We fit out measuring cells for wafer reclaim plants, each to one customer's clean room.
We need an enclosed wafer sorter workcell for 300 mm wafers, with a handling robot, an aligner and a geometry gauge.

1. Volume is 12 cells a year, at a build cost of at most €120,000 each.
2. The maker is a special-machine shop. Its router table takes 1,250 mm, and there is no budget for moulds or dies.
3. Floor space is 1.70 m wide and 1.95 m deep, castors included, however they swivel. The cell passes a doorway 2.0 m high with its signal tower off and weighs at most 500 kg.
4. Operators load an open 25-slot cassette by hand (SEMI E1.9, 10 mm pitch). It sits on SEMI E57 pins at (±115, 80) and (0, −120) mm from the wafer centre, 850 to 1,050 mm above the floor.
5. Wafers follow SEMI M1 (0.775 mm thick) and may be warped by up to 0.5 mm.
6. The gauge gives thickness, bow and warp from at least 35 places on each face, out to within 10 mm of the rim, and resolves 0.2 µm.
7. A full lift, a full reach or a half turn of the robot takes at most 1 s. Its rated load is 1 kg, for reference discs.
8. Filtered air moves down at 0.4 m/s or more over port, robot and aligner.
9. Nobody can reach moving machinery, even while loading. Guards follow ISO 14120, finger gaps ISO 13854.
10. The site gives 230 V single phase, 900 W, and vacuum at −80 kPa, both from the rear wall. Routine service is from front and sides only.
11. The operator has a console with keyboard and a VESA 100 monitor. Its top bears 400 N from someone leaning on it.

---

**What the wafer and the 1 kg disc ask**

The robot must serve 25 slots over 24 × 10 = 240 mm, plus a few millimetres to pick and lift. The worst load on the arm is the 1 kg disc at full reach, 648 mm. With estimated masses of 1.3, 0.9 and 0.4 kg for upper arm, forearm and hand, the shoulder carries about 12 N m. Everything that lifts weighs about 13.6 kg.

**One robot between three stations**

| Question | Taken | Weighed | Why it loses |
|---|---|---|---|
| Station layout | Robot in the middle; stations 422 to 495 mm away | Stations in a row, robot on a cross slide | Three 440 mm bays need 880 mm of travel: 1.08 s at 1 m/s with 0.2 s of ramp, and one more axis |
| Reading the wafer | Fixed probes in two plates | One pair of probes on a scanning slide | The slide's straightness error enters bow and warp |
| Loading the gauge | Drawer with two tines in grooves | Blade straight into the gap | The blade with its pads is 4.4 mm thick, the gap 3 mm |
| Guarding the port | Shutter and light curtain | Curtain alone | A hand at 2 m/s covers 200 mm in the 0.1 s stop; the folded arm passes about 33 mm behind the curtain |
| Frame | Slotted 40 mm profile | Welded steel | Needs weld fixtures and machined pads, which 12 cells a year repay badly under the cost aim |
| Panels | 3.04 mm aluminium | Steel | Equal thickness adds about 157 kg over 10 m² and breaks 500 kg; 1.5 mm steel is 2.8 times as limp |

Folded, the arm sweeps a radius of about 252 mm. A common fan unit about 300 mm high on the roof would bring the cell to 2,115 mm, above the doorway, so a 130 mm unit hangs inside.

**Keeping the blade radial with one motor**

Two 180 mm links and a 300 mm hand reach from 99 to 648 mm. Belts of 56:28 and 18:36 teeth make the elbow turn twice as far as the shoulder and hold the blade radial, so elbow and wrist need no motors.

The blade is 4 mm aluminium 7075. Alumina is stiffer but needs diamond grinding, which costs more. Between wafers there is 10 − 0.775 = 9.2 mm, so the blade has 4.8 mm to spare.

The two shoulder bearings stand 41.5 mm apart: 12 / 0.0415 = 290 N each from tipping. The belt adds up to 390 N (10 N m at a radius of 25.5 mm); the static rating is above 2 kN. The turn bearings, 50 mm apart, see 240 N from tipping. The lift's screw carries the weight 100 mm off the axis, so at rest the single rail takes up to 12 + 133 × 0.100 = 25 N m.

| Axis | Needs | Has, rated |
|---|---|---|
| Lift | About 300 N: 13.6 kg raised at 4.5 m/s², plus screw and motor inertia | 340 N; 0.64 N m on a 10 mm lead gives 402 before losses |
| Turn | 4.5 N m: 3.6 kg within 0.2 m, to 360°/s in 0.2 s | 13 N m, through 50:1 |
| Reach | 4.7 N m: 2.3 kg × 5.7 m/s² × 0.36 m | 6 N m, through 46:1 |
| Chuck | 0.09 N m for the wafer | 0.8 N m |
| Drawer | Under 20 N | 50 N |
| Tray cam | 0.065 N m: 20 N on a 1 mm throw, plus rim friction | 0.15 N m |
| Shutter | 23 N: 1.8 kg and its acceleration | 42 N |

The lift's brake holds 1.3 × 2π / 0.010 = 817 N. Lift and shutter have brakes because both would fall without power.

**A 3 mm gap that stays 3 mm**

Each plate carries 41 capacitive probes with a 2.5 mm range. The wafer lies 0.6 mm above the lower plate, which leaves 3 − 0.6 − 0.775 = 1.6 mm above it, so both sides of a flat wafer are in range. Where a warped one dips 0.5 mm below the rests, the upper probes see 1.625 + 0.5 = 2.125 mm, which a 2 mm range would miss.

The plates are steel, 400 × 320 × 31.2 mm. On a 360 mm span one sags about 1 µm under its own 31 kg (5wL⁴/384EI, with I = 810,000 mm⁴). Ground spacers set the gap, so a bending deck cannot change it. Rubber mounts separate the gauge from the deck.

A cam with a 1 mm throw lifts the tines 2 mm. It rests at its dead centres, so the load does not turn it back. Raised, the wafer clears the rests by 0.9 mm less about 0.2 mm of sag.

**A port that a hand may enter**

The robot turns, and runs at speed, only behind the shut shutter. With the port open, lift and reach keep to 250 mm/s. The shutter pushes with 70 N at most and has a soft edge. The wrist plate's nose is relieved from below and stays 25 mm above the sill. Coded switches watch all eight doors. The two tall latch doors have a second switch each, with an angle inside to stiffen the leaf.

**What the shop makes, and how**

| Pieces | Material | Process and what it asks |
|---|---|---|
| Frame bars | 6063-T6 profile | Sawn; square ends, slots take most fittings |
| Panels, doors | 5052-H32 | Laser-cut, edges broken, coated |
| Hood | 5052-H32, 1.52 mm | Laser-cut and folded; open flanges |
| Windows; worktop | Polycarbonate; phenolic laminate | Routed within 1,250 mm |
| Deck | 6061-T6, 9.53 mm | Laser-cut, drilled in a jig |
| Links, carriage, spine, flange, yoke, tines | 6061-T6 | Milled; pockets open to one side |
| Column | 6061-T6 tube | Sawn, ends milled |
| Hubs, large pulleys | 6061-T6 | Turned, belt grooves milled |
| Pins, shafts, bearing spacers | Stainless 303 | Turned; journals in one chucking |
| Gauge plates, stand | Steel S235 | Cut, drilled, ground, nickel plated |
| Gauge spacers | Stainless 304 | Laser-cut, ground |
| Chuck, rests; shutter guides | Acetal | Turned; milled from flat bar |
| Tray cam | Phosphor bronze | Turned |

Motors, gearheads, rails, screws, bearings, belts, probes, sensors, switchgear, computer and castors are bought.

**Leads through five moving joints**

The carriage's leads form a flat cable that rolls between two clamps. Four of them rise through the hollow turn shaft into a coil of 4.25 turns, which takes up 450° of turning. The blade's hose and thin sensor leads go on through the hollow pins. The robot unplugs at a plate under its base.

**Order of building, and service**

Frame, floors, electrical plate and deck come first. The robot is built on the bench from the spine out, each closed belt laid in before the hub that would shut it out. Its body, 274 mm over the cover's screw heads, then drops through the deck's 280 mm hole. Aligner, gauge, roof, console, doors and panels follow.

The left lower door faces the switchgear, and the right one opens toward the robot's body. The cabinet fan sits on the right side panel; on a rear panel it could be changed only with the cell rolled out. Slots of 4 mm keep fingertips off its blades. Changing an arm belt means opening that joint, the price of closed belts.

**Check against the brief**

- Cost: not costed, so the €120,000 isn't shown yet; the parts list has to be priced. The profile frame, metal blade and absence of moulds serve it.
- Router table: missed by four roof and floor sheets, 1,318 mm long, and by the deck, 1,316 mm; their edges are broken with an edge grinder.
- Floor space: met, 1,524 × 1,750 mm with castors swung out, of 1,700 × 1,950.
- Doorway: met, 1,818 of 2,000 mm. Mass: met by estimate, 440 of 500 kg.
- Cassette pins and pitch: met, (±115, 80) and (0, −120) mm, and 10 mm. Seat height: met, 956 mm between 850 and 1,050.
- Warp of 0.5 mm: met at rest for the probes, with 2.125 mm inside their range of 2.5 mm. Above the lower plate 0.6 − 0.5 = 0.1 mm is left, less the wafer's sag between the rests. That sag has to be worked out, and the rests made higher if it uses up the 0.1 mm. To be tested while the tray moves, when only about 0.2 mm is left.
- Gauge: met with 41 places a face, the outermost 7 mm from the rim. The converter's step is fine enough for 0.2 µm, 2.5 mm / 2¹⁴ = 0.15 µm; the probes' noise, which must stay below 0.2 µm too, and accuracy are to be tested.
- Moves within 1 s: met behind the shutter, with lift 0.83 s, half turn 0.7 s and reach 0.81 s, the drive's time for the full 549 mm. Missed at the port: 396 mm at 250 mm/s takes 1.6 s, and so does the shutter. With the cassette behind a locked hood (see Guarding), the arm can run at full speed and the shutter stay open.
- Load of 1 kg: met by the drives; the blade's droop, about 2.5 mm by estimate, is to be tested against the 3.2 mm by which a load is carried above its seat.
- Air: met at the filter's face above robot and aligner, 620 / (0.85 × 0.45 × 3,600) = 0.45 m/s; at the wafers' height it is to be measured. Missed at the port, which lies almost 100 mm in front of the filter: the outlet must come forward to the front frame, right behind the port, and the fan give more than 0.85 × 0.51 × 0.4 × 3,600 = 624 m³/h. The roof's clips and the front filter rail stand there now, and their new places have to be worked out. The open drawer and the gauge lie outside this stream.
- Guarding: shutter force and energy met, 70 N against 75 N and 0.1 J against 4 J. Finger gap met between wrist plate and sill, 25 mm; missed beside the wafer, which passes the port's sides 6 mm away at 250 mm/s. A hand can also reach the moving arm at the cassette. A hood over the cassette, locked shut while the shutter is open, must keep hands from both. Its lid, its lock and its room between the mouse and the worktop's edge have to be worked out. Stop times and the curtain's muting are to be tested.
- Power: met by ratings, as the controller moves lift and turn one after the other. All ratings together add up to 845 W before losses, and a tenth lost on the 590 W of servos and 24 V supply makes 904 W; without the turn's 100 W it is 745 + 49 = 794 W. The draw is to be tested with the stronger filter fan, which may take 106 W more than this one. 230 V supply: met, all mains devices are rated for it.
- Vacuum: at −80 kPa three pads hold 3 × 95 mm² × 0.08 N/mm² = 23 N. Sped up at 5.7 m/s², the 1 kg disc with its 10 N of weight needs friction of 5.7 / (23 + 10) = 0.17 on them, which is to be tested.
- Supplies from the rear: met, mains gland and vacuum inlet sit in the rear service panel.
- Service from front and sides: met for switchgear, robot, stations and cabinet fan; missed for the filter fan, which lifts out through the roof. It must open toward an upper side door. The top rail covers 37 mm of its 130 mm there, so how it comes apart has to be worked out.
- Keyboard and VESA 100 monitor: met, on the worktop and on an arm with holes 100 mm apart. Leaning load of 400 N: met, about 12 MPa in the worktop, whose laminate bears about 80, and 250 N of pull on the console's upper joints (400 × 0.42 / 0.665). Even on one nut that bends the slot's lips with 125 × 5 / (20 × 4.3² / 6) = 10 MPa against 170.

The model that follows doesn't have the hood, the air over the port and the filter fan's access from the side yet. These three hold up its release.

design.py (build123d, millimetres) builds the pieces and their assembly, and ends with product, the parts list, where each made piece names the folder of its shop programs. Its other words: bodies: what moves as one, the first standing still; joins: how the copies of a body hold; joints: a tree, each at 0 in the pose drawn; stops: copies that meet at the end of a range; couples: gears, screws, belts and cables; followers: pushed along until they touch; cables: drawn only; order: each copy with the way it comes from, and how far; show: about six seconds of the product at work; pushed: stays until it is moved on; carries: the load of its use; yearly: how many are made in a year; spec: the ratings, loads, sizes and flows of such a product; turn: leaves its place by turning; drives: what moves each axis; tools: tool points with their payload; tolerances: datums, sizes and fits that matter, by piece. Part 1 of 7:

FILE: design.py
"""Enclosed wafer sorter for 300 mm wafers: cabinet, console, handler, aligner and geometry gauge."""

from contextlib import contextmanager
from functools import cache
from itertools import cycle
from math import acos, asin, atan2, cos, degrees, hypot, pi, radians, sin, tan

from build123d import *


def ring_of(diameter, count, start=0.0, centre=(0, 0)):
    turns = [radians(start + 360 * k / count) for k in range(count)]
    return [(centre[0] + diameter / 2 * cos(t), centre[1] + diameter / 2 * sin(t)) for t in turns]


def grid_of(dx, dy, centre=(0, 0)):
    return [(centre[0] + i * dx / 2, centre[1] + j * dy / 2) for i in (-1, 1) for j in (-1, 1)]


def shifted(points, by):
    return [(x + by[0], y + by[1]) for x, y in points]


X, Y, Z = Vector(1, 0, 0), Vector(0, 1, 0), Vector(0, 0, 1)
PITCH = {2.5: 0.45, 3: 0.5, 4: 0.7, 5: 0.8, 6: 1, 8: 1.25, 12: 1.75}  # ISO coarse threads
CLEAR = {2.5: 2.9, 3: 3.4, 4: 4.5, 5: 5.5, 6: 6.6, 8: 9}
CAP_HEAD = {2.5: 4.5, 3: 5.5, 4: 7, 5: 8.5, 6: 10, 8: 13}
CAP_KEY = {2.5: 2, 3: 2.5, 4: 3, 5: 4, 6: 5, 8: 6}
LOW_KEY = {3: 2, 4: 2.5, 5: 3, 6: 4, 8: 5}
BEARINGS = {"608": (8, 22, 7, 12.5), "625": (5, 16, 5, 8.5), "6005": (25, 47, 12, 32), "6202": (15, 35, 11, 21.4), "6804": (20, 32, 7, 23.8), "6805": (25, 37, 7, 28.8)}  # bore, outside, width, inner ring
KEYS = {10: (3, 1.2), 14: (5, 2)}  # DIN 6885, by shaft: width, and height above the shaft
SHEET, THIN_SHEET, CLINCH_HOLE, CABLE_WAY = 3.04, 1.52, 6.4, 26
LEAD_IN, PRESS, SHAFT_PRESS = 0.4, 0.016, 0.011  # N7 housings, m5 shafts
DOWEL, DOWEL_LONG, DOWEL_SLIP = 3, 10, 0.02  # the pins that clock arm and tray; what lifts off a pair of pins has this play
EARTH_WASHER, EARTH_LUG, STUD = 1.2, 0.8, 5
FIXING_STUD, BIG_DOWEL, BIG_DOWEL_LONG = 4, 5, 16

# Frame: 40 x 40 profile with 8 mm slots and a 6.8 mm core
BAR, HALF = 40, 20
SLOT, LIP, SLOT_WIDE, SLOT_DEEP, CORE = 8, 4.3, 20, 12.2, 6.8
WIDTH, DEPTH, HEIGHT = 1400, 1260, 1815
POST_FOOT, POST_TOP = 125, HEIGHT - BAR
FLOOR = 207  # top of the bottom rails
MIDDLE = 838  # top of the middle rails
SILL = 940  # top of the window sill
SIDE_MULLION = 640  # y of its axis
MULLIONS = (270, 524, 980)  # x of the window mullions
PORT_RAIL = 1510
DECK_RAILS = (120, 490, 790, 1100)  # y of the 40 x 80 cross rails: two carry the handler and two the gauge
SPAN_X, SPAN_Y = WIDTH - 2 * BAR, DEPTH - 2 * BAR
LOW_BAY, HIGH_BAY, WINDOW_BAY = MIDDLE - BAR - FLOOR, POST_TOP - MIDDLE, POST_TOP - SILL
REAR_BAY, ROOF_BAY = (SPAN_X - BAR) / 2, (SPAN_Y - BAR) / 2
PORT_BAY = MULLIONS[2] - MULLIONS[1] - BAR
PORT_X = (MULLIONS[1] + MULLIONS[2]) / 2
BRACKET, BRACKET_WALL, BRACKET_HOLE = 40, 5, 27
PANEL_DEPTH, PANEL_HOLE, PANEL_GAP = 3, 10, 1  # the brackets' sides behind the face; screws and edges from the frame
CLIP_PITCH = 330  # at most, along the edges of floors and roof
EDGE_BREAK = 0.3  # round the posts' feet, and on both faces of panels and doors round outline and openings

# Console
CONSOLE_WIDTH, CONSOLE_DEPTH = 1040, 420
CONSOLE_FOOT, CONSOLE_TOP, WORKTOP = 255, 920, 10
CONSOLE_MULLION, FASCIA_FOOT = 672, 718
CONSOLE_SPAN, CONSOLE_SIDE, CONSOLE_BAY = CONSOLE_WIDTH - 2 * BAR, CONSOLE_DEPTH - BAR, CONSOLE_TOP - BAR - CONSOLE_FOOT
WIDE_BAY, NARROW_BAY = CONSOLE_MULLION - HALF - BAR, CONSOLE_WIDTH - BAR - CONSOLE_MULLION - HALF
FASCIA_BAY = CONSOLE_TOP - BAR - FASCIA_FOOT
TABLE = CONSOLE_TOP + WORKTOP
WORKTOP_RAIL, CONSOLE_FLOOR = -70, CONSOLE_SIDE - BAR
WORKTOP_SCREWS = [(x, y) for x in (HALF, CONSOLE_WIDTH - HALF) for y in (-60, -320)] + [(x, HALF - CONSOLE_DEPTH) for x in (340, 700)]

# Doors
DOOR_GAP, CRANKED_GAP, DOOR_SPLIT = 2, 3.5, 668
UPPER_HINGES, LOWER_HINGES = (975, 1640), (308, 688)
WIDE_HINGES, NARROW_HINGES = (357, 569), (362, 775)
HINGE_LEAF, HINGE_HIGH, HINGE_THICK, KNUCKLE, HINGE_PIN = 40, 44, 3, 8, 4
HINGE_HOLE, HINGE_ROWS, CRANKED_HOLE = 21, (-11, 11), 29
LATCH_EDGE, LATCH_FLANGE, LATCH_CUP, LATCH_THROW = 52, (80, 66), (70, 56), 9
LATCH_BITE, LATCH_RAMP = 6, 7  # the ramp runs out past the frame's edge
SHOOT_BOLT, SHOOT_THROW = 7.5, 12
UPPER_LATCH, LOWER_LATCH, WIDE_LATCH, NARROW_LATCH = 1111, 695, 579, 782
KEEPER_HOLES = (14, (-24, 24))
DOOR_STUD, FRAME_BOND = 12, 70  # earth strap: beyond the upper hinge's screws, and below that hinge
SWITCH_EDGE = 85  # door switches from the free edge
TARGET_STUDS, TARGET_EAR = ((-31, 0), (31, 0)), 3
STIFFENER, STIFFENER_WALL, STIFFENER_LONG, STIFFENER_EDGE = 25.4, 3.175, 876, 97  # an angle inside each upper latch door
STIFFENER_STUDS = [(15, 205 * k) for k in range(-2, 3)]
DOOR_SWINGS = {"left upper door": 180, "wide door": 170, "narrow door": 170}  # the others fold flat on their hinges, at 184

# Castors and signal tower
CASTOR_STEM, CASTOR_PLATE, CASTOR_BODY, CASTOR_PAD, CASTOR_WHEEL, CASTOR_TRAIL = 18, 66, 92, 56, 50, 56
TOWER, TOWER_OUT, TOWER_BASE, TOWER_FOOT = 25, 24, 1820, 1705
TOWER_TIERS = (44, 33, 33, 33, 33, 30, 25)
TOWER_SCREWS = (1735, 1760)
DUCT, DUCT_DEEP, DUCT_WALL, DUCT_X, DUCT_FOOT = 30, 15, 1.5, 273, 985

# Deck, aligner and gauge
DECK_THICK, DECK_GAP, ROBOT_HOLE = 9.53, 2, 280
DECK_TOP = MIDDLE + DECK_THICK
DECK_SCREWS = [(x, y) for x in (120, 480, 1020, 1280) for y in DECK_RAILS]
DECK_VENTS = [(x, y) for x, first in ((150, 170), (1110, 170), (1240, 170), (280, 620), (410, 620)) for y in range(first, 1030, 45) if min(abs(y - rail) for rail in DECK_RAILS) > BAR - 10]
DECK_WAYS = ((MULLIONS[1] - 13, 76), (MULLIONS[2] + 13, 76), (70, DOOR_SPLIT), (WIDTH - 70, DEPTH - DOOR_SPLIT), (70, 1180), (WIDTH - 70, 1180))

# Electrical plate, which faces the left lower door, and computer, behind the wide door
FLOOR_TOP, UNDER_RAILS = FLOOR - PANEL_DEPTH + SHEET, MIDDLE - 2 * BAR
GEAR_AT, GEAR_WIDE, GEAR_FLANGE, GEAR_BEND = (240, 1240), 585, 32, 4  # x of its back, y of its rear edge
GEAR_TONGUE = (640, 300, 700)  # carries the rising leads: its end, foot and head
GEAR_SCREWS = [(GEAR_AT[0] + 20, y) for y in DECK_RAILS[2:]]
EARTH_AT, DECK_EARTH_AT, FRAME_EARTH_AT = (40, 730), (150, 1170), (120, DEPTH - HALF, MIDDLE - BAR)
DIN_RAILS, DIN_LONG, DIN_MIDDLE, DIN_SCREWS = (635, 375), 570, 300, (-270, 0, 270)
WIRING_DUCTS, WIRING_DUCT, FINGER_PITCH, WIRING_DUCT_SCREWS = (510, 244), (60, 100), 12.5, ((-240, 0), (0, 0), (240, 0))
COMPUTER, COMPUTER_AT, COMPUTER_SCREWS = (260, 220, 90), (250, -220), (280, 180)
# Piece: rail, place from the plate's rear edge, width, height, depth
SWITCHGEAR = {"Terminal block": [(0, 50, 52, 60, 50)], "Circuit breaker": [(0, 98, 36, 85, 75)], "Mains filter": [(0, 146, 50, 100, 85)],
              "Contactor": [(0, 200, 45, 78, 90), (0, 250, 45, 78, 90)], "Safety relay": [(0, 298, 45, 100, 115)], "Power supply": [(0, 357, 63, 125, 115)],
              "Motion controller": [(0, 450, 110, 100, 80)], "Valve block": [(0, 542, 60, 70, 60)],
              "Servo drive": [(1, x, 42, 150, 135) for x in (130, 185, 240)], "Fuse block": [(1, 345, 36, 90, 110)], "Stepper drive": [(1, x, 30, 110, 85) for x in (385, 422, 459, 496)],
              "Vacuum regulator": [(1, 542, 50, 130, 70)]}

# Cable rings and clips
RING, SMALL_RING, RING_FOOT, RING_WIDE = 39, 14, 6, 10  # the loop's inside, and its height over what carries it
RING_OUT, SMALL_RING_OUT = RING_FOOT + RING / 2, RING_FOOT + SMALL_RING / 2
LEFT_RUN, RIGHT_RUN, RISER_Y, RISER_RINGS = GEAR_AT[0] - SHEET - RING_OUT, 1200, DEPTH / 2, (380, 620)
ROOF_RINGS, POST_RINGS = (900, 1120), (960, 1190, 1420, 1650)
CLIP_EYE, PORT_CLIP, PORT_CLIP_Z = 6.5, 13, 1380  # a clip's screw from its bore; the clips beside the port, and the height of the last

# Handler: hung from the deck by its flange
ROBOT_AT = (PORT_X, 305)
LIFT_STROKE, LIFT_DRAWN, TURN_DRAWN, TURN_RANGE = 330, 50, -90, 450
FOLDED, STRETCHED = 124, 15  # the upper arm's angle from the line of reach
LINK, HAND = 180, 300  # at the cassette the forearm stays 32 behind the sill
FLANGE, FLANGE_THICK, FLANGE_BOLTS, SPIGOT = 316, 12, 296, 24
BODY, BODY_COVER, BODY_HIGH, BASE_THICK, BASE_HOLE = 267, 1.21, 516, 14, 90
FLANGE_BOLT_AT, JACK_AT, COVER_SCREWS = ring_of(FLANGE_BOLTS, 3, 90), ring_of(FLANGE_BOLTS, 3, 96), (40, 70, 110, 140)
COVER_TURNS, COVER_LAP = (90, 270), 13.5  # the halves come off toward the side doors, under the deck
FLANGE_SUNK, ARM_CLEAR = 6.5, 15  # the arm stays over the flange while the lower buffer gives
FOOT_POST, FOOT_POSTS = 30, ring_of(230, 3)
SKIRT = FOOT_POST + SHEET
PLUG_LONG, PLUG_RING = {16: 55, 12: 45}, ring_of(76, 5, 18)  # by thread; room for fingers between them
CONNECTORS = {"lift": (16, (-48, -66)), "turn": (16, PLUG_RING[4]), "reach": (16, PLUG_RING[2]), "hose": (12, PLUG_RING[0]), "arm": (12, PLUG_RING[3]), "home": (12, PLUG_RING[1])}  # thread, place
CEILING = DECK_TOP - SPIGOT  # underside of the flange
BASE_TOP = CEILING - BODY_HIGH
SPINE, SPINE_FACE, SPINE_SCREWS, SPINE_DOWELS = (70, 18), 112, (-16, 16), (-29, 29)
RAIL_SEAT, RAIL_ROOM = (20, 2), 0.4  # the rail is screwed down against the groove's +x wall, which lines it up; SPINE_FACE is its floor
SPINE_Y = SPINE_FACE - RAIL_SEAT[1] + SPINE[1] / 2
TIE_ROD, TIE_RODS = 19.05, ((-70, -95), (70, -95))
RAIL_FOOT, RAIL_LONG, RAIL_HOLES = BASE_TOP + 76, 430, range(45, 430, 60)
RAIL_BLOCK, RAIL_BLOCK_HOLES, RAIL_HIGH = (63, 77.5), (53, 40), 30  # size 20 flanged block
BLOCK_DOWELS = [((RAIL_BLOCK[0] + BIG_DOWEL) / 2, z) for z in (-22, 22)]  # the block's reference side bears on them
BALL_SCREW_AT, BALL_SCREW_LEAD, LIFT_MOTOR_AT = (-71, 70), 10, (-98, 0)
NUT_SCREWS = [p for k, p in enumerate(ring_of(38, 8, 0, BALL_SCREW_AT)) if k in (0, 2, 4, 6)]
BUFFER_AT, BUFFER, BUFFER_STUD, BUFFER_BAR = (48, 58), (20, 25), 10, 22.225
# An overrun at full speed and force squeezes the two upper buffers by 8; the flange's relief leaves turn pinion and belt 14.5
UPPER_BUFFERS, BELT_RELIEF = ((48, 72), (-39, 72)), 10
HOME_AT, LIMIT_AT, HOME_SCREWS, LIMIT_CLIPS = (29, 70), (29, 454), ((0, 0), (0, 16)), (130, 260, 390)
COLUMN, COLUMN_WALL, COLUMN_LONG, COLUMN_SCREWS = 139.7, 4.76, 381, (45, 135, 225, 315)
COLUMN_SEAT, COLUMN_SEATS = 131.4, (12.5, 58.2)  # milled into both ends of the tube
COLUMN_BORE = COLUMN_SEAT - 0.2  # of what fits into them
ARM_FOOT = DECK_TOP + FLANGE_THICK + ARM_CLEAR
COLUMN_TOP = ARM_FOOT - 4
COLUMN_FOOT = COLUMN_TOP - COLUMN_LONG
CARRIAGE_HIGH, CARRIAGE_TOP = 64, COLUMN_FOOT - 23
CARRIAGE_FOOT = CARRIAGE_TOP - CARRIAGE_HIGH
NUT_EAR, MOTOR_EAR, RETAINER_SCREWS = 14, 8, ring_of(57, 4, 45)
TURN_MOTOR_AT, REACH_MOTOR_AT = (96.2, 0), (39.9, 0)
GEARHEAD_SCREWS, GEARHEAD_PILOT, TENSION = ring_of(34, 4, 45), 26, 2
REACH_SCREWS = ring_of(34, 4, -90)[:3]  # all outside the shoulder hub, where a driver reaches them
SHAFT_FLANGE_SCREWS, SHAFT_END_SCREWS = ring_of(42, 4, 45), ring_of(19.5, 3, 90)
SHOULDER_FLOOR = COLUMN_TOP - 50  # top of the plate that carries the shoulder
# A pin under the column takes a floating dog along, which then meets one of two pins in the carriage
TURN_LIMIT, DOG, DOG_RADII, DOG_MIDDLE = 460, 10, (30, 38.5), 30  # the whole turn; the dog's width; the column's and the carriage's pins; the middle of its way

# The leads to the carriage are bonded side by side into a self-supporting flat cable, which rolls in one plane between two clamps
FLAT_CABLE = {"turn": (6, -6.6), "reach": (5, -0.7), "hose": (3, 3.7), "supply": (1.8, 6.5), "signals": (1.8, 8.7)}  # diameter, place across
FLAT_Y, FLAT_CLAMP, FLAT_CLAMP_SCREWS = -97, (38, 14, 10), ((-15, 0), (15, 0))
MAST, MAST_FACE, MAST_HIGH, MAST_CLAMPS, MAST_SCREWS = (9.525, 38.1), -50, 450, (60, 270), ((0, -12), (0, 12))
MAST_AT = (MAST_FACE - MAST[0] / 2, FLAT_Y)
CARRIAGE_SIDE, CABLE_ARM_SCREWS, CABLE_ARM_CLAMP, CABLE_ARM_POST = 35, ((-18, -44), (18, -44)), (FLAT_Y, -50), (11, -84)
# Beyond the turn shaft four of them form one round bundle, whose coil takes up the turn between radii of 37 and 49
BUNDLE, BUNDLE_CLIP = {"reach": (-1.8, 0), "hose": (2.5, 0), "supply": (1.2, -2.9), "signals": (1.2, 2.9)}, 9
COIL, COIL_TURNS, COIL_ENDS = 42, 4.25, (40, 140)  # radius; heights above the column's foot
HANGER, HANGER_LONG, HANGER_CLIP = 9.525, 180, 172
HANGER_AT = (-COIL - BUNDLE_CLIP / 2 - 1 - HANGER / 2, 0)

# HTD 5M belts and pulleys
BELT_PITCH, PITCH_LINE = 5, 0.57
GROOVE_DEEP, GROOVE_TIP = 2.06, 0.48  # HTD 5M, ISO 13050: the taut belt's tooth seats in the round root, which centres it
GROOVE_ROOT, WIDE_GROOVE_ROOT = 1.52, 1.59  # the 3.05 tooth fills the first; a face for the wide belt takes a stouter cutter
LIFT_TEETH, TURN_TEETH, REACH_TEETH, ELBOW_TEETH, WRIST_TEETH = 20, (16, 80), (14, 32), (56, 28), (18, 36)
NARROW_BELT, WIDE_BELT = 9, 15

# Links, from each one's underside
LINK_HIGH, LINK_FLOOR, LINK_WALL, LINK_STEP, SHOULDER_END, LINK_END = 35, 5, 6, 42, 54, 38
BELT_FOOT, BELT_HEAD, HUB_TOP = 16, 26, 43
HUB, SHOULDER_HUB, HUB_SCREWS, SHOULDER_HUB_SCREWS = 50, 60, ring_of(41, 4, 45), ring_of(49, 6, 0)
PIN_FOOT, PIN_FOOT_SCREWS, PIN_SCREWS = 42, ring_of(31, 3, 0), ring_of(14.5, 3, 60)
SHOULDER_PIN_SCREWS, SHOULDER_FOOT_SCREWS = ring_of(17.5, 3, 60), ring_of(37, 4, 45)
SHOULDER_PIN_DOWEL, SHOULDER_FOOT_DOWEL, SHOULDER_HUB_DOWEL = ring_of(17.5, 1)[0], ring_of(37, 1, 180)[0], ring_of(49, 1, 30)[0]
PIN_DOWEL, PIN_FOOT_DOWEL, HUB_DOWEL = ring_of(14.5, 1)[0], ring_of(31, 1, 60)[0], ring_of(41, 1)[0]
PULLEY_WELL = BELT_HEAD - 3.5  # the fixed pulleys' screw heads lie under the hose
IDLERS, IDLER_THROW, IDLER_FOOT, IDLER_TOP = {"upper arm": (70, 17.6), "forearm": (80, 11)}, 3, 15.5, 30  # for belts of 590 and 505
VACUUM_BOARD, VACUUM_BOARD_AT, VACUUM_BOARD_HOLES = (44, 22), (108, -9), ((-18, 0), (18, 0))
VACUUM_PLUGS, HOSE_TEE, TEE_POST = ((-8.8, -6), (9.4, -6)), (101.5, -4.4, 28), 12
BOARD_TOP, SENSOR_PORT = LINK_FLOOR + 3 + 1.6, (15, 19.1)  # the sensor's 3.3 mm port, from and to
STOP_PIN, STOP_PIN_RADIUS, STOP_PIN_AT = 6, 44, 180
DOG_SHADOWS = [degrees(asin((DOG + STOP_PIN) / 2 / r)) for r in DOG_RADII]
DOG_FLOAT = (TURN_LIMIT - 360) / 2 + DOG_SHADOWS[0]
DOG_PIN = ring_of(2 * DOG_RADII[0], 1, DOG_MIDDLE + 180 - TURN_DRAWN)[0]
DOG_STOPS = [ring_of(2 * DOG_RADII[1], 1, DOG_MIDDLE + side * (DOG_FLOAT + DOG_SHADOWS[1]))[0] for side in (-1, 1)]
WRIST_PLATE, BLADE_THICK, BLADE_ROOT, BLADE_SCREWS, VACUUM_PORT = 11, 4, (34, 96), grid_of(48, 44, (65, 0)), (65, 0)
WRIST_LEDGE, WRIST_NOSE, BLADE_CLAMP = 4.5, 52, 7.5  # relieved from below, the nose stays 25 over the sill (ISO 13854, fingers)
MAPPER = (-50, -22)  # sunk in the tail, its beam starts 5.5 under the first wafer's rim, and 95 before it
BLADE_DOWELS, PAD, PAD_SEAT, PAD_PROUD = ((47, -27), (47, 27)), 14, 1.4, 0.4
BLADE_TOP = BLADE_THICK + PAD_PROUD
STRIP = 0.38
BLADE_PADS, MAPPER_SCREWS = ((HAND - 52, 0), (HAND + 40, -42), (HAND + 40, 42)), ((-36, -14), (-36, 14))

# Aligner, from the chuck's axis on the deck
ALIGNER_AT, ALIGNER_TUBE, ALIGNER_WALL, ALIGNER_ENDS = (330, 305), 101.6, 6.35, (-55, 215)
ALIGNER_SCREWS, ALIGNER_WAY, EDGE_SENSOR_SCREWS = grid_of(70, 180, (0, 55)), (0, 110), ((-22, 185), (22, 185))
CHUCK, CHUCK_HIGH, CHUCK_SEAT, CHUCK_DISH, SEAL_SEAT = 50, 34, 14, 26, (7, 0.8)
STEPPER_SCREWS, STEPPER_PILOT, STEPPER_SHAFT = grid_of(31, 31), 22, 24  # NEMA 17
CHUCK_TEETH, CHUCK_MODULE, CHUCK_GEARS = (18, 180), 0.3, (-15, -9)  # the rotary table's spur stage; its faces under the mounting face
PRESSURE_ANGLE, BACKLASH = 20, 0.015
CHUCK_PINION, CHUCK_WHEEL = (CHUCK_MODULE * teeth for teeth in CHUCK_TEETH)
CHUCK_MOTOR_Y, CHUCK_UNION = (CHUCK_PINION + CHUCK_WHEEL) / 2, 46

# Gauge, x from the port's middle
STAND, STAND_FRONT, STAND_THICK, MOUNT = (400, 590), 620, 12.4, (40, 20)
GAUGE_MOUNTS, GAUGE_WAY = grid_of(240, 470, (0, 935)), (150, 850)
STAND_TOP = DECK_TOP + MOUNT[1] + STAND_THICK
GAUGE_Y, GAUGE_FACE, GAUGE_GAP, GAUGE_PLATE, GAUGE_THICK = 1050, 1060, 3, (400, 320), 31.2
GAUGE_BOLTS, GAUGE_DOWELS, GAUGE_SPACER = grid_of(360, 250), ((-180, -60), (180, 60)), 40
GAUGE_POST, POST_BAR = GAUGE_FACE - GAUGE_THICK - STAND_TOP, 31.75
POST_DOWEL = (0, 10)  # in line at both ends; two posts, across the corners, pin the lower plate to the stand
POST_DOWELS = shifted(GAUGE_BOLTS[::3], POST_DOWEL)
PROBE, PROBE_LONG, PROBES = 10, 20, [(0, 0)] + [p for d in (64, 124, 180, 228, 286) for p in ring_of(d, 8)]
LIFTING_EYES, LEAD_TRAY, LEAD_ROOM, LEAD_TRAY_SCREWS, LOOM = ((-180, 0), (180, 0)), 316, 14, grid_of(300, 300), 14
RESTS, REST, REST_HIGH = ring_of(204, 3, 75), 5, 0.6
TINE_X, TINE, TINE_DEEP, TINE_GROOVE, TINE_PADS, TINE_PAD = 129, 8, 11, (12, 14), (-55, 55), (6, 1)
GROOVE_MOUTH = (4, 25)  # the lead-in of the tines' grooves: wider on each side, long
TINE_FOOT, TINE_SCREW, TINE_JACKS, TINE_SLOT, TINE_SUNK = (-206, -170), -188, (-201, -175), 4, 3  # two jacks and a screw between them set each tine's height and slope
DRAWER_TRAVEL, DRAWER_RAILS, DRAWER_RAIL_ENDS, DRAWER_BLOCK_Y = 320, (-70, 70), (645, 1040), 1005
SMALL_RAIL_HIGH, SMALL_RAIL_PITCH, SMALL_BLOCK_HOLES, SMALL_BLOCK_THREAD, BLOCK_GRIP = 13, 25, grid_of(20, 20), 3.5, 6.8  # MGN12H
DRAWER_RAIL_HOLES, TRAY_RAIL, TRAY_RAIL_HOLES = range(10, 395, 3 * SMALL_RAIL_PITCH), 70, range(10, 70, SMALL_RAIL_PITCH)  # those with screws
DRAWER_PLATE, UPRIGHT_Y, UPRIGHT_SCREWS = 10, 1015, (-30, 30)
LEAD_SCREW_Z, LEAD_SCREW_LEAD, DRAWER_MOTOR_Y, LEAD_SCREW_END, END_BLOCK_SCREWS = 925, 8, 1110, 630, (-18, 18)
JOURNAL_PLAY, JOURNAL_FLOAT = 0.02, 1.5  # the screw's far end, 5 f7, slides in its bearing; the motor's bearings alone take the thrust
YOKE_FOOT, YOKE_THICK, TRAY_GUIDE_X, TRAY_RAIL_FOOT, TRAY_BLOCK_Z, SLIDE_SCREWS = 996, 10, -28, 930, 966, (-8, 8)
UPRIGHT_DOWELS, SLIDE_DOWELS = (-38, 46), (-15.5, 15.5)
CAM_LEAD_CLIP, CAM_LEAD_POST, END_SWITCH_CLIP = (101, 865), 955, (80, 1052)  # the cam motor's lead rolls between a clip on the stand and one on the upright
CAM, CAM_THROW, CAM_X = 30, 1, 28
TRAY_CLEAR = 0.9  # with the cam at its top the wafer, which sags 0.22, rides 0.7 from both the rests and the upper plate
TINE_TOP = GAUGE_FACE + REST_HIGH + TRAY_CLEAR - 2 * CAM_THROW - TINE_PAD[1] - YOKE_FOOT - YOKE_THICK
CAM_Z = YOKE_FOOT - CAM / 2 + CAM_THROW
CAM_STOPS = [(CAM_X + side * 19, CAM_Z + (4 + DOWEL) / 2) for side in (1, -1)]  # the cam's long set screw meets them at both dead centres
DRAWER_EDGES, OVERRUN, DRAWER_STOP = (DRAWER_BLOCK_Y - 24, DRAWER_BLOCK_Y + 26), 0.5, 8
DRAWER_STOPS = [(-40, DRAWER_EDGES[1] + OVERRUN + DRAWER_STOP / 2), (-40, DRAWER_EDGES[0] - DRAWER_TRAVEL - OVERRUN - DRAWER_STOP / 2)]
CONVERTER_SCREWS, END_SWITCH_AT = ((125, 915), (125, 1115)), (-91.5, 1000)
HOOD, HOOD_ENDS, HOOD_HIGH, HOOD_FOOT, HOOD_BEND, HOOD_SLOT = 440, (610, 1216), 320, 24, 1.52, (330, 986, 1086)
HOOD_SCREWS, HOOD_FRONT_SCREWS, HOOD_FRONT_HOLE, HOOD_FLANGE = grid_of(HOOD + HOOD_FOOT + 2, 500, (0, 910)), (40, 280), 13, 22

# Panels, port and screens
PANE = 4
LEFT_WINDOW_SCREW = 283  # above the sill
CARRIER_FOOT = 1314
PORT_WIDTH, PORT_FOOT, PORT_HEAD = 312, 960, 1258
SILL_LIP = 1.5  # the port's lower edge is rubber, and folds under a finger
CURTAIN_LONG = 310  # from the port's foot to above its head
PORT_SENSORS = [(PORT_X + side * 168, 1182) for side in (-1, 1)]
TOUCH, TOUCH_SCREEN, TOUCH_CUTOUT, TOUCH_Z = (170, 116), (140, 86), (156, 102), 1400
MONITOR, MONITOR_AT, MONITOR_THICK, VESA = (486, 298), (244, -120, 1456), 16, 100
ARM_FOOT_SCREWS, MONITOR_LEAD = (-40, 40), 1380
KEYBOARD, KEYBOARD_AT, KEY_PITCH = (440, 128), (292, -192), 19
MOUSE_AT, WORKTOP_WAY = (496, -318), (DUCT_X, -30)

# Shutter behind the port, drawn open with its top level with the sill
SHUTTER, SHUTTER_TRAVEL, SHUTTER_Y = (440, 405), 390, BAR + 1
SOFT_EDGE, SOFT_EDGE_SCREWS = (416, 25, 7), [(x, -8) for x in (-180, -60, 60, 180)]  # long, high, thick; it is the top of the shutter
SLIDE, SLIDE_ENDS, SLIDE_HOLES, SLIDE_CARRIAGE = 42, (400, 898), (412, 887), 455
SLIDE_X, SHUTTER_SWITCH_X = CONSOLE_MULLION + HALF + SLIDE / 2, 572
SHUTTER_TARGET = (SHUTTER_SWITCH_X, SILL - BAR - 10 - SHUTTER_TRAVEL)
SHUTTER_SCREWS = grid_of(26, 40, (SLIDE_X, SLIDE_CARRIAGE))
GUIDE_LONG, GUIDE_Z, GUIDE_SCREWS, GUIDE_THICK = 470, 1105, (-135, 0, 135), 9
GUIDE_SECTION = [(-10, 0), (7, 0), (7, 4.5), (16, 4.5), (16, GUIDE_THICK), (-10, GUIDE_THICK)]

# Filter fan on the inner frame under the front half of the roof: 0.45 m/s down on aligner and handler; the port still lies in front of its outlet
FILTER_FAN, FILTER_FAN_HIGH, FILTER_INTAKE, FILTER_INTAKES = (930, 530), 130, 300, ((-230, 0), (230, 0))
FILTER_FAN_AT = (555, ROOF_BAY / 2)  # from the roof panel's corner
FILTER_FAN_SCREWS = grid_of(840, 505) + grid_of(280, 505)
FILTER_FRAME, FILTER_HANGER, FILTER_SPAN = HEIGHT - PANEL_DEPTH - FILTER_FAN_HIGH, 180, MULLIONS[2] - MULLIONS[0] - BAR  # the frame's top
FILTER_RAILS = [BAR + FILTER_FAN_AT[1] + side * (FILTER_FAN[1] / 2 - HALF) for side in (-1, 1)]

# Fascia, from its bay's lower left corner
WELLS, WELL, WELL_DEEP, WELL_SCREWS = ((177, 80), (371, 80)), 88, 36, 74
SWITCH_HOLE, SWITCH_KEY = 22.3, (3.2, 12.95)  # IEC 60947-5-1: the key's recess, wide and from the middle
LAMPS, START_BUTTON, SQUARE_BUTTONS = ((82, 107), (276, 109), (469, 109)), (276, 51), ((528, 109), (528, 51))
GUARD_HOLES, GUARD_AT, PANEL_BOARD_HOLES, BOARD_AT = grid_of(240, 118), (175, 80), grid_of(32, 118), (544, 80)
GUARD_SCREWS, BOARD_SCREWS = shifted(GUARD_HOLES, GUARD_AT), shifted(PANEL_BOARD_HOLES, BOARD_AT)
GUARD_POST, BOARD_POST, FASCIA_STUD = 90, 45, (450, 50)
BOARD_THICK, PANEL_BOARD = 1.6, (52, 130)
CONTROLLER_PLUG, TOWER_PLUG, TOUCH_PLUG = (-19, 9), (8, 50), (17, -44)  # first pins on the panel board
LAMP_PLUGS, INPUT_PLUGS = [(17, 38 - 9 * k) for k in range(3)], [(14.5, 8 - 10 * k) for k in range(5)]

# Cassette: SEMI E1.9 open cassette on SEMI E57 pins
CASSETTE_AT = (PORT_X, -190, 956)
CASSETTE_HIGH, CASSETTE_PLATE, FIRST_SLOT, SLOT_PITCH, SLOT_COUNT = 285, 12, 22, 10, 25
CASSETTE_PINS, PIN, PIN_TIP = ((-115, 80), (115, 80), (0, -120)), 12, 4  # the primary pins of SEMI E57
VEE, VEE_LONG = 24, 28  # radial 90 degree grooves, which catch a pin from 10 aside
PIN_HIGH = CASSETTE_AT[2] - TABLE + (VEE - PIN_TIP) / 2
PROTRUSION_BEAM = (0, 156)  # upright, 6 before the wafers' rims; a cassette set the wrong way round breaks it too
CASSETTE_SENSOR = (-20, -55)
CASSETTE_SWITCH = (22, -22)  # behind the sensor
HANDLE_Z = 141
WAFER, WAFER_THICK = 300, 0.775  # SEMI M1
APPROACH = 3.2  # a wafer is carried so far above its seat, in the middle of its slot

# Service panel at the rear and fan panel on the right side, from each bay's lower left corner
GLAND_AT, VACUUM_INLET_AT, FAN_AT, FAN_SCREWS, SERVICE_STUD = (120, 90), (200, 90), (500, 330), 105, (70, 130)

# Materials, finishes and the names of bought units that have several parts
PROFILE, SHEET_ALLOY, PLATE_ALLOY = "aluminium 6063-T6", "aluminium 5052-H32", "aluminium 6061-T6"
SHAFT_STEEL = "stainless steel 303"
ANODISED, WHITE, STAINLESS, TINTED, AMBER = "anodised aluminium", "#e9eef5 paint", "stainless steel", "#5d6c78 clear", "#a87d34 clear"
CASTOR = "levelling castor 60 with M12 stem, 250 kg"
HINGE, CRANKED_HINGE = "stainless hinge 80 x 44", "cranked stainless hinge 44"
LATCH = "flush slam latch 80 x 66 with spring and key lock"
STOP_BUTTON, MAIN_SWITCH = "emergency stop button 40 mm, two NC contacts 24 V 3 A", "lockable main switch, 2 poles, 230 V 16 A"
TOUCH_PANEL, DISPLAY = "touch panel 6.5 inch 24 V 8 W", "monitor 22 inch 230 V 25 W, VESA 100"
SIGNAL_TOWER, CARRIER = "signal tower 25 mm 24 V, four tiers and buzzer, with wall bracket", "open cassette for 25 wafers of 300 mm, SEMI E1.9"
LIFT_SERVO = "servo motor 60 mm 230 V 200 W, 0.64 N m, 3000 rpm, with absolute encoder and spring brake 1.3 N m"
TURN_SERVO = "servo motor 40 mm 230 V 100 W with absolute encoder and planetary gearhead 10:1 of 3 arcmin, 2.9 N m and 300 rpm at its shaft"
REACH_SERVO = "servo motor 40 mm 230 V 50 W with absolute encoder and planetary gearhead 20:1 of 3 arcmin, 2.9 N m and 150 rpm at its shaft"
CHUCK_STEPPER = "hollow rotary table 60 mm with 10:1 gearing, stepper motor NEMA 17 24 V 0.2 N m with encoder, and rotary vacuum union"
CAM_STEPPER = "stepper motor NEMA 17 24 V 0.25 N m with encoder"
DRAWER_STEPPER = "stepper motor NEMA 17 24 V 0.45 N m with encoder, lead screw Tr8 x 8 with a 5 mm end journal, and anti-backlash nut"
SHUTTER_SLIDE = "ball screw slide 42 mm, 390 stroke, lead 20, with stepper motor NEMA 17 24 V 0.25 N m, absolute encoder and spring brake"
PLUNGER_SWITCH = "plunger safety switch M12 24 V, two channels"
SHOOT = "shoot bolt 7.5 mm with detent at both ends"


# ---------------------------------------------------------------- features

def face(origin, out=Z, along=None):
    """A work plane that looks along out."""
    out = Vector(out)
    return Plane(origin=origin, x_dir=along if along is not None else (Y if abs(out.X) > 0.9 else X), z_dir=out)


def level(z):
    return Plane.XY.offset(z)


def under(z):
    """The plane at height z, seen from below; y runs the other way on it."""
    return face((0, 0, z), -Z)


def flipped(points):
    return [(x, -y) for x, y in points]


def block(x0, x1, y0, y1, z0, z1, r=0, mode=Mode.ADD):
    with BuildSketch(level(z0)) as outline:
        with Locations(((x0 + x1) / 2, (y0 + y1) / 2)):
            RectangleRounded(x1 - x0, y1 - y0, r) if r else Rectangle(x1 - x0, y1 - y0)
    extrude(outline.sketch, amount=z1 - z0, mode=mode)


def boss(plane, points, d, height, mode=Mode.ADD):
    with BuildSketch(plane) as circles:
        with Locations(*points):
            Circle(d / 2)
    extrude(circles.sketch, amount=height, mode=mode)


def disc(d, z0, z1, centre=(0, 0), mode=Mode.ADD):
    boss(level(z0), [centre], d, z1 - z0, mode)


def prism(plane, corners, height, r=0, mode=Mode.ADD):
    with BuildSketch(plane) as outline:
        Polygon(*corners, align=None)
        if r:
            fillet(outline.vertices(), r)
    extrude(outline.sketch, amount=height, dir=plane.z_dir, mode=mode)


def drill(plane, points, d, depth):
    boss(plane, points, d, -depth, Mode.SUBTRACT)


def slots(plane, points, length, width, depth, angle=0):
    with BuildSketch(plane) as outline:
        with Locations(*points):
            SlotOverall(length, width, rotation=angle)
    extrude(outline.sketch, amount=-depth, mode=Mode.SUBTRACT)


def tap(plane, points, m, depth):
    """A blind thread, with the tap drill three pitches deeper."""
    drill(plane, points, m, depth)
    drill(plane, points, round(m - PITCH[m] + 0.001, 1), depth + 3 * PITCH[m])


def counterbore(plane, points, m, sunk, depth):
    drill(plane, points, CLEAR[m], depth)
    drill(plane, points, CAP_HEAD[m] + 1, sunk)


def cone(plane, points, d0, d1, mode=Mode.SUBTRACT):
    """A 90 degree cone from d0 at the face down to d1."""
    with Locations(*[plane.location * Pos(x, y) for x, y in points]):
        Cone(d1 / 2, d0 / 2, (d0 - d1) / 2, align=(Align.CENTER, Align.CENTER, Align.MAX), mode=mode)


def countersink(plane, points, m, depth):
    """For ISO 10642 heads."""
    drill(plane, points, CLEAR[m], depth)
    cone(plane, points, 2.24 * m, CLEAR[m])


def pin_hole(plane, centre, d, depth):
    """Blind, ending in the drill's point."""
    drill(plane, [centre], d, depth)
    with Locations(plane.location * Pos(*centre, -depth)):
        Cone(0, d / 2, 0.3 * d, align=(Align.CENTER, Align.CENTER, Align.MAX), mode=Mode.SUBTRACT)


def seat(plane, centre, d, depth):
    """A bore with a lead-in."""
    drill(plane, [centre], d, depth)
    cone(plane, [centre], d + 2 * LEAD_IN, d)


def spun(profile, mode=Mode.ADD):
    """Revolves (radius, z) corners about z."""
    with BuildSketch(Plane.XZ) as section:
        Polygon(*profile, align=None)
    revolve(section.sketch, Axis.Z, mode=mode)


def turned(outside, inside=(), edge=LEAD_IN):
    """A stepped round body from (diameter, from z, to z) rows, with every outer corner chamfered."""
    inside = inside or [(0, outside[0][1], outside[-1][2])]
    corners = [(d / 2, z) for d, *ends in outside for z in ends] + [(d / 2, z) for d, *ends in inside for z in ends][::-1]
    profile = []
    for before, here, after in zip(corners[-1:] + corners, corners, corners[1:] + corners[:1]):
        a, b = Vector(*here) - Vector(*before), Vector(*after) - Vector(*here)
        if edge and here[0] > 0 and a.cross(b).Z > 0 and min(a.length, b.length) > 2 * edge + 0.15:
            profile += [tuple(Vector(*here) - a.normalized() * edge)[:2], tuple(Vector(*here) + b.normalized() * edge)[:2]]
        else:
            profile.append(here)
    spun(profile)


def hexagon(plane, across, height, mode=Mode.ADD):
    with BuildSketch(plane) as outline:
        RegularPolygon(across / 2, 6, major_radius=False)
    extrude(outline.sketch, amount=height, mode=mode)


# ---------------------------------------------------------------- standard parts

@cache
def make_cap_screw(m, length):
    with BuildPart() as part:
        disc(CAP_HEAD[m], 0, m)
        disc(m, -length, 0)
        hexagon(level(m), CAP_KEY[m], -0.55 * m, Mode.SUBTRACT)
    return part.part


@cache
def make_button_screw(m, length):
    head, high = {8: 14, 6: 10.5}.get(m, 1.9 * m), 0.55 * m
    with BuildPart() as part:
        with BuildSketch(Plane.XZ):
            with BuildLine():
                Polyline((0.22 * head, high), (0, high), (0, -length), (m / 2, -length), (m / 2, 0), (head / 2, 0), (head / 2, 0.15 * high))
                RadiusArc((head / 2, 0.15 * high), (0.22 * head, high), -0.6 * head)
            make_face()
        revolve(axis=Axis.Z)
        hexagon(level(high), LOW_KEY[m], -0.6 * high, Mode.SUBTRACT)
    return part.part


@cache
def make_countersunk_screw(m, length):
    with BuildPart() as part:
        spun([(0, 0), (0, -length), (m / 2, -length), (m / 2, -0.62 * m), (1.12 * m, 0)])
        hexagon(level(0), LOW_KEY[m], -0.44 * m, Mode.SUBTRACT)
    return part.part


@cache
def make_set_screw(m, length):
    with BuildPart() as part:
        disc(m, -length, 0)
        hexagon(level(0), m / 2, -0.39 * length, Mode.SUBTRACT)
    return part.part


@cache
def make_nut(m, across, thick):
    with BuildPart() as part:
        hexagon(level(0), across, thick)
        drill(level(thick), [(0, 0)], m, thick)
    return part.part


@cache
def make_clinch_nut():
    with BuildPart() as part:
        turned([(CLINCH_HOLE, -0.9, 0), (8.7, 0, 2)], [(5, -0.9, 2)], 0)
    return part.part


@cache
def make_clinch_stud(m, length):
    with BuildPart() as part:
        disc(m, 0, length)
    return part.part


@cache
def make_cable_clip(bore, m=4):
    """P-clip about its screw; the leads run along x."""
    across = face((-RING_WIDE / 2, bore / 2 + CLIP_EYE, bore / 2 + 1), X)
    with BuildPart() as part:
        block(-RING_WIDE / 2, RING_WIDE / 2, -5, bore / 2 + CLIP_EYE + 0.5, 0, 2)
        boss(across, [(0, 0)], bore + 1.9, RING_WIDE)
        boss(across, [(0, 0)], bore + 0.1, RING_WIDE, Mode.SUBTRACT)
        drill(level(2), [(0, 0)], CLEAR[m], 2)
    return part.part


@cache
def make_o_ring(bore, cord):
    with BuildPart() as part:
        Torus((bore + cord) / 2, cord / 2)
    return part.part


@cache
def make_cable_bush():
    """Drawn as fitted, without its ribs."""
    with BuildPart() as part:
        turned([(CABLE_WAY + 0.04, -9, 0), (CABLE_WAY + 4, 0, 1.5)], [(CABLE_WAY - 4, -9, 1.5)])
    return part.part


@cache
def make_dowel(d, length):
    with BuildPart() as part:
        turned([(d, 0, length)])
    return part.part


@cache
def make_inner_ring(size):
    bore, _, width, ring = BEARINGS[size]
    with BuildPart() as part:
        turned([(ring, 0, width)], [(bore, 0, width)], 0)
    return part.part


@cache
def make_outer_ring(size):
    _, outside, width, ring = BEARINGS[size]
    with BuildPart() as part:
        turned([(outside, 0, width)], [(ring + 0.03, 0, width)], 0.3)
    return part.part


@cache
def make_spacer_post(length, stud=0):
    with BuildPart() as part:
        hexagon(level(0), 5.5, length)
        drill(level(length), [(0, 0)], 3, length / 2 + 1 if stud else length)
        if stud:
            disc(3, -stud, 0)
    return part.part


# ---------------------------------------------------------------- frame

CAVITY = [(HALF - LIP, -SLOT_WIDE / 2), (HALF - LIP, SLOT_WIDE / 2), (13.5, SLOT_WIDE / 2), (HALF - SLOT_DEEP, 4.3), (HALF - SLOT_DEEP, -4.3), (13.5, -SLOT_WIDE / 2)]


@cache
def profile_section(kind):
    """Faces +x and +y are closed on the "edge" section and +x on the "face" section; the "round" one is a quarter circle toward them."""
    closed = {"edge": (0, 90), "face": (0,), "round": ()}[kind]
    with BuildSketch() as section:
        RectangleRounded(BAR, BAR, 2)
        if kind == "round":
            with Locations((-HALF, -HALF)):
                Circle(BAR, mode=Mode.INTERSECT)
        for angle in (180, 270) if kind == "round" else (0, 90, 180, 270):
            with Locations(Rot(0, 0, angle)):
                Polygon(*CAVITY, align=None, mode=Mode.SUBTRACT)
                if angle in closed:
                    Polygon((HALF, -7), (HALF, 7), (HALF - 0.3, 4.5), (HALF - 0.3, -4.5), align=None, mode=Mode.SUBTRACT)  # the shallow band over a closed slot
                else:
                    with Locations((HALF - LIP / 2, 0)):
                        Rectangle(LIP, SLOT, mode=Mode.SUBTRACT)
        Circle(CORE / 2, mode=Mode.SUBTRACT)
        with Locations(*([(-15, -15)] if kind == "round" else grid_of(30, 30))):
            Circle(2.5, mode=Mode.SUBTRACT)
    return section.sketch


@cache
def make_bar(kind, length):
    with BuildPart() as part:
        extrude(profile_section(kind), amount=length)
    return part.part


@cache
def deep_section():
    """40 x 80: a second cell toward +x, and six open slots."""
    with BuildSketch() as section:
        with Locations((HALF, 0)):
            RectangleRounded(2 * BAR, BAR, 2)
            RectangleRounded(16, 31, 3, mode=Mode.SUBTRACT)
        for x, end in ((0, 180), (BAR, 0)):
            with Locations(*[Pos(x, 0) * Rot(0, 0, angle) for angle in (90, 270, end)]):
                Polygon(*CAVITY, align=None, mode=Mode.SUBTRACT)
                with Locations((HALF - LIP / 2, 0)):
                    Rectangle(LIP, SLOT, mode=Mode.SUBTRACT)
            with Locations((x, 0)):
                Circle(CORE / 2, mode=Mode.SUBTRACT)
        with Locations(*grid_of(BAR + 30, 30, (HALF, 0))):
            Circle(2.5, mode=Mode.SUBTRACT)
    return section.sketch


@cache
def make_deck_rail():
    with BuildPart() as part:
        extrude(deep_section(), amount=SPAN_X)
    return part.part


@cache
def make_edge_rail(length):
    with BuildPart() as part:
        extrude(profile_section("edge"), amount=length)
        drill(level(length), [(0, 0)], 8, 20)
        drill(under(0), [(0, 0)], 8, 20)
    return part.part


@cache
def make_post(side, hinges, front_holes=()):
    """side: the closed face that carries the hinges; front_holes: (diameter, height) on face +y."""
    with BuildPart() as part:
        extrude(profile_section("edge"), amount=POST_TOP - POST_FOOT)
        drill(level(POST_TOP - POST_FOOT), [(0, 0)], 8, 20)
        tap(under(0), [(0, 0)], 12, CASTOR_STEM + 4)
        out = {"x": X, "y": Y}[side]
        drill(face(out * HALF, out, Z), [(z + row - POST_FOOT, 0) for z in hinges for row in HINGE_ROWS], CLEAR[5], LIP)
        for m, z in front_holes:
            drill(face(Y * HALF, Y, Z), [(z - POST_FOOT, 0)], m, LIP)
    return part.part


def make_console_side_post():
    holes = [(CLEAR[8], CONSOLE_FOOT + BRACKET_HOLE), (CLEAR[8], CONSOLE_TOP - BAR - BRACKET_HOLE)] + [(4, z) for z in TOWER_SCREWS]
    return make_post("x", UPPER_HINGES, tuple(holes))


@cache
def make_angle_bracket():
    """Die-cast gusset; the threads in its webs take the panels' screws."""
    wide = HALF - PANEL_DEPTH
    with BuildPart() as part:
        prism(level(-wide), [(0, 0), (BRACKET, 0), (BRACKET, BRACKET_WALL), (BRACKET_WALL, BRACKET), (0, BRACKET)], 2 * wide)
        block(BRACKET_WALL, BRACKET, BRACKET_WALL, BRACKET, 7 - wide, wide - 7, mode=Mode.SUBTRACT)
        drill(face((BRACKET_HOLE, BRACKET_WALL, 0), Y), [(0, 0)], CLEAR[8], BRACKET_WALL)
        drill(face((BRACKET_WALL, BRACKET_HOLE, 0), X), [(0, 0)], CLEAR[8], BRACKET_WALL)
        drill(level(wide), [(PANEL_HOLE, PANEL_HOLE)], 5, 2 * wide)
    return part.part


def slot_foot(length):
    """The T foot by which a fitting clips into a slot along x."""
    block(-length / 2, length / 2, 0.1 - SLOT / 2, SLOT / 2 - 0.1, -LIP, 0)
    block(-length / 2, length / 2, -6, 6, -LIP - 2.5, -LIP)


@cache
def make_slot_nut(m, neck=False):
    """Without a neck it also fits behind a closed face."""
    with BuildPart() as part:
        block(-10, 10, -6, 6, -10, -LIP)
        if neck:
            block(-10, 10, 0.1 - SLOT / 2, SLOT / 2 - 0.1, -LIP, -2)
        drill(level(0), [(0, 0)], m, 10)
    return part.part


@cache
def make_panel_block():
    wide = HALF - PANEL_DEPTH
    with BuildPart() as part:
        block(-9, 9, -wide, wide, 0, 18, 2)
        slot_foot(12)
        drill(face((0, wide, PANEL_HOLE), Y), [(0, 0)], 5, 2 * wide)
    return part.part

@cache
def make_cable_ring(inside, through="x", screwed=False):
    """A tie loop on a foot that clips into a slot along x, or takes a screw from behind."""
    with BuildPart() as part:
        with BuildSketch(face((0, 0, RING_FOOT + inside / 2), {"x": X, "y": Y}[through])):
            RectangleRounded(inside + 2.4, inside + 2.4, 5.2)
            RectangleRounded(inside, inside, 4, mode=Mode.SUBTRACT)
        extrude(amount=RING_WIDE / 2, both=True)
        block(-7, 7, -7, 7, 0, RING_FOOT - 1)
        drill(under(0), [(0, 0)], 4, RING_FOOT) if screwed else slot_foot(12)
    return part.part


@cache
def make_corner_cube():
    """Three rails meet its -x, -y and -z faces."""
    with BuildPart() as part:
        Box(BAR, BAR, BAR)
        fillet(part.edges(), 2)
        for out in (X, Y, Z):
            drill(face(out * HALF, out), [(0, 0)], 22, BAR - 6)
            drill(face(out * HALF, out), [(0, 0)], CLEAR[8], BAR)
    return part.part


@cache
def make_cube_cap():
    with BuildPart() as part:
        turned([(22, -4, 0), (25, 0, 0.8)], edge=0)
    return part.part


@cache
def make_ball_corner():
    """Closes the corner under a round post. The barbs of its peg, 7.4 across when free, are drawn as they sit in the core."""
    with BuildPart() as part:
        with Locations((-HALF, -HALF, 0)):
            Sphere(BAR)
        block(-HALF, HALF, -HALF, HALF, -BAR, 0, mode=Mode.INTERSECT)
        disc(CORE - 1, 0, 14)
        for z in (2, 6, 10):
            turned([(CORE + 0.08, z, z + 3)], edge=0.4)
    return part.part


@cache
def make_castor_body():
    """Levelling castor; its wheel trails along +x."""
    r = CASTOR_BODY / 2
    with BuildPart() as part:
        spun([(CASTOR_PAD / 2, 22), (r - 2, 22), (r, 26), (r - 2, 54), (34, 58), (33, 84), (31, 88), (30, 100), (0, 100), (0, 50), (CASTOR_PAD / 2, 50)])
        prism(face((0, 13, 0), -Y), [(-r + 1, 50), (-30, 50), (-30, 88), (-r + 4, 78)], 26)
        prism(face((0, 19, 0), -Y), [(30, 30), (CASTOR_TRAIL - 6, 15), (CASTOR_TRAIL + 8, 15), (CASTOR_TRAIL + 16, 30), (CASTOR_TRAIL, 82), (30, 92)], 38, 4)
        boss(face((CASTOR_TRAIL, 13, CASTOR_WHEEL / 2 + 3), -Y), [(0, 0)], CASTOR_WHEEL + 4, 26, Mode.SUBTRACT)
        block(-28, 28, -r, r, 58, 80, mode=Mode.SUBTRACT)
        boss(face((CASTOR_TRAIL, 20, CASTOR_WHEEL / 2 + 3), -Y), [(0, 0)], 8, 40)
    return part.part


@cache
def make_castor_swivel():
    with BuildPart() as part:
        turned([(CASTOR_PLATE, 100, 112), (40, 112, 117)], edge=1.5)
        hexagon(level(117), 24, POST_FOOT - 117)
        disc(12, POST_FOOT, POST_FOOT + CASTOR_STEM)
    return part.part


@cache
def make_castor_pad():
    with BuildPart() as part:
        spun([(0, 0), (CASTOR_PAD / 2 - 3, 0), (CASTOR_PAD / 2, 20), (CASTOR_PAD / 2, 50), (0, 50)])
    return part.part


@cache
def make_castor_thumbwheel():
    with BuildPart() as part:
        disc(54, 69, 80)
        drill(level(80), ring_of(58, 10), 11, 11)
        disc(14, 58, 69)
    return part.part


@cache
def make_castor_wheel():
    with BuildPart() as part:
        boss(face((CASTOR_TRAIL, 12.5, CASTOR_WHEEL / 2 + 3), -Y), [(0, 0)], CASTOR_WHEEL, 25)
        drill(face((CASTOR_TRAIL, 12.5, CASTOR_WHEEL / 2 + 3), Y), [(0, 0)], 8, 25)
    return part.part


# ---------------------------------------------------------------- deck and electrics

@cache
def make_deck():
    top, edge = level(DECK_THICK), BAR + DECK_GAP
    with BuildPart() as part:
        block(edge, WIDTH - edge, edge, DEPTH - edge, 0, DECK_THICK, 6)
        drill(top, [ROBOT_AT], ROBOT_HOLE, DECK_THICK)
        block(PORT_X - SHUTTER[0] / 2 - 8, PORT_X + SHUTTER[0] / 2 + 8, 0, SHUTTER_Y + 12, 0, DECK_THICK, 4, Mode.SUBTRACT)
        slots(top, DECK_VENTS, 100, 20, DECK_THICK)
        drill(top, [*DECK_WAYS, *shifted([(0, 0), ALIGNER_WAY], ALIGNER_AT), (PORT_X + GAUGE_WAY[0], GAUGE_WAY[1])], CABLE_WAY, DECK_THICK)
        drill(top, DECK_SCREWS + shifted(ALIGNER_SCREWS, ALIGNER_AT), CLEAR[5], DECK_THICK)
        drill(top, shifted(GAUGE_MOUNTS, (PORT_X, 0)), CLEAR[8], DECK_THICK)
        drill(top, shifted(FLANGE_BOLT_AT, ROBOT_AT), 6, DECK_THICK)
        drill(top, [*shifted(HOOD_SCREWS, (PORT_X, 0)), DECK_EARTH_AT], 5, DECK_THICK)
    return part.part


@cache
def make_gear_plate():
    """x runs forward from its rear edge and y is the cell's z; both flanges point away from the devices."""
    foot, head = FLOOR_TOP + SHEET / 2, UNDER_RAILS - SHEET / 2
    with BuildPart() as part:
        folded(face((0, 0, 0), X), [(foot, -GEAR_FLANGE), (foot, SHEET / 2), (head, SHEET / 2), (head, -GEAR_FLANGE)], GEAR_WIDE, SHEET, GEAR_BEND)
        block(GEAR_WIDE - 10, *GEAR_TONGUE, 0, SHEET, 4)
        drill(face((GEAR_AT[1], UNDER_RAILS, GEAR_AT[0]), Y), [(-y, x) for x, y in GEAR_SCREWS], CLEAR[6], UNDER_RAILS)
        drill(level(SHEET), din_screws() + [EARTH_AT], CLEAR[5], SHEET)
        drill(level(SHEET), wiring_screws(), CLEAR[4], SHEET)
    return part.part


def din_screws():
    return [(DIN_MIDDLE + x, z) for z in DIN_RAILS for x in DIN_SCREWS]


def riser_rings():
    return [(GEAR_AT[1] - RISER_Y, z) for z in RISER_RINGS]


def wiring_screws():
    return [p for z in WIRING_DUCTS for p in shifted(WIRING_DUCT_SCREWS, (DIN_MIDDLE, z))] + riser_rings()


@cache
def make_wiring_duct(rail):
    """Lies under a rail's devices, with its lid on; its fingers are broken out where leads enter."""
    (high, deep), half = WIRING_DUCT, DIN_LONG / 2
    count = int(half // FINGER_PITCH)
    fingers = [(k * FINGER_PITCH, side * (high / 2 - 1)) for side, row in ((1, (rail, -1)), (-1, (rail + 1, 1))) for k in range(-count, count + 1)
               if all(abs(DIN_MIDDLE + k * FINGER_PITCH - x) > 7.5 for x in ENTRIES.get(row, ()))]
    with BuildPart() as part:
        block(-half, half, -high / 2, high / 2, 0, 2)
        with BuildSketch():
            with Locations(*fingers):
                Rectangle(5, 2)
        extrude(amount=deep)
        block(-half, half, -high / 2, high / 2, deep - 2, deep)
        boss(level(0), WIRING_DUCT_SCREWS, 10, 6)
        drill(level(6), WIRING_DUCT_SCREWS, 4, 6)
    return part.part


@cache
def make_din_rail():
    """Top-hat rail 35 x 7.5, EN 60715."""
    half = [(12.5, 1), (12.5, 7.5), (17.5, 7.5), (17.5, 6.5), (13.5, 6.5), (13.5, 0)]
    with BuildPart() as part:
        prism(face((-DIN_LONG / 2, 0, 0), X), half + [(-y, z) for y, z in half[::-1]], DIN_LONG)
        drill(level(1), [(x, 0) for x in DIN_SCREWS], CLEAR[5], 1)
    return part.part


@cache
def make_device(piece):
    """A case that clips on the rail, with a row of terminals on each shoulder."""
    _, _, wide, high, deep = SWITCHGEAR[piece][0]
    with BuildPart() as part:
        block(-wide / 2, wide / 2, -high / 2, high / 2, 4, deep - 14, 2)
        block(-wide / 2, wide / 2, 12 - high / 2, high / 2 - 12, deep - 14, deep, 2)
        block(-wide / 2, wide / 2, -21, 17.5, 4, 7.5, mode=Mode.SUBTRACT)
        block(-wide / 2, wide / 2, 14.5, 17.5, 4, 6.5)
        count = int(wide // 12)
        drill(level(deep - 14), [((k - (count - 1) / 2) * 10, side * (high / 2 - 6)) for k in range(count) for side in (-1, 1)], 5.4, 4)
    return part.part


@cache
def make_earth_lug():
    with BuildPart() as part:
        disc(10, 0, EARTH_LUG)
        block(-2.5, 2.5, 0, 9, 0, EARTH_LUG)
        boss(face((0, 8, 2.6), Y), [(0, 0)], 5, 10)
        drill(level(EARTH_LUG), [(0, 0)], 5.3, EARTH_LUG)
    return part.part


@cache
def make_lock_washer():
    with BuildPart() as part:
        turned([(16, 0, EARTH_WASHER)], [(5.3, 0, EARTH_WASHER)], 0)
    return part.part


@cache
def make_computer():
    wide, deep, high = COMPUTER
    with BuildPart() as part:
        block(-wide / 2, wide / 2, -deep / 2, deep / 2, 0, high, 4)
        block(-wide / 2 - 20, wide / 2 + 20, -deep / 2, deep / 2, 0, 3, 4)
        slots(level(high), [(x, 0) for x in range(-110, 111, 20)], deep - 20, 10, 12, 90)
        drill(level(3), grid_of(*COMPUTER_SCREWS), CLEAR[5], 3)
    return part.part


@cache
def make_bulkhead(thread, body, bore, length, outside=20):
    """Cable gland, hose bulkhead, or a plug in its socket; the panel's face at z = 0."""
    with BuildPart() as part:
        hexagon(level(0), body, 5)
        turned([(thread, -length, 0), (body - 2, 0, outside)], edge=1)
        drill(level(outside), [(0, 0)], bore, outside + length)
    return part.part


@cache
def make_fan():
    with BuildPart() as part:
        block(-60, 60, -60, 60, 0, 25, 6)
        drill(level(25), [(0, 0)], 114, 25)
        disc(44, 2, 25)
        block(-58, 58, -3, 3, 21, 25)
        block(-3, 3, -58, 58, 21, 25)
        drill(under(0), grid_of(FAN_SCREWS, FAN_SCREWS), 4, 10)
    return part.part
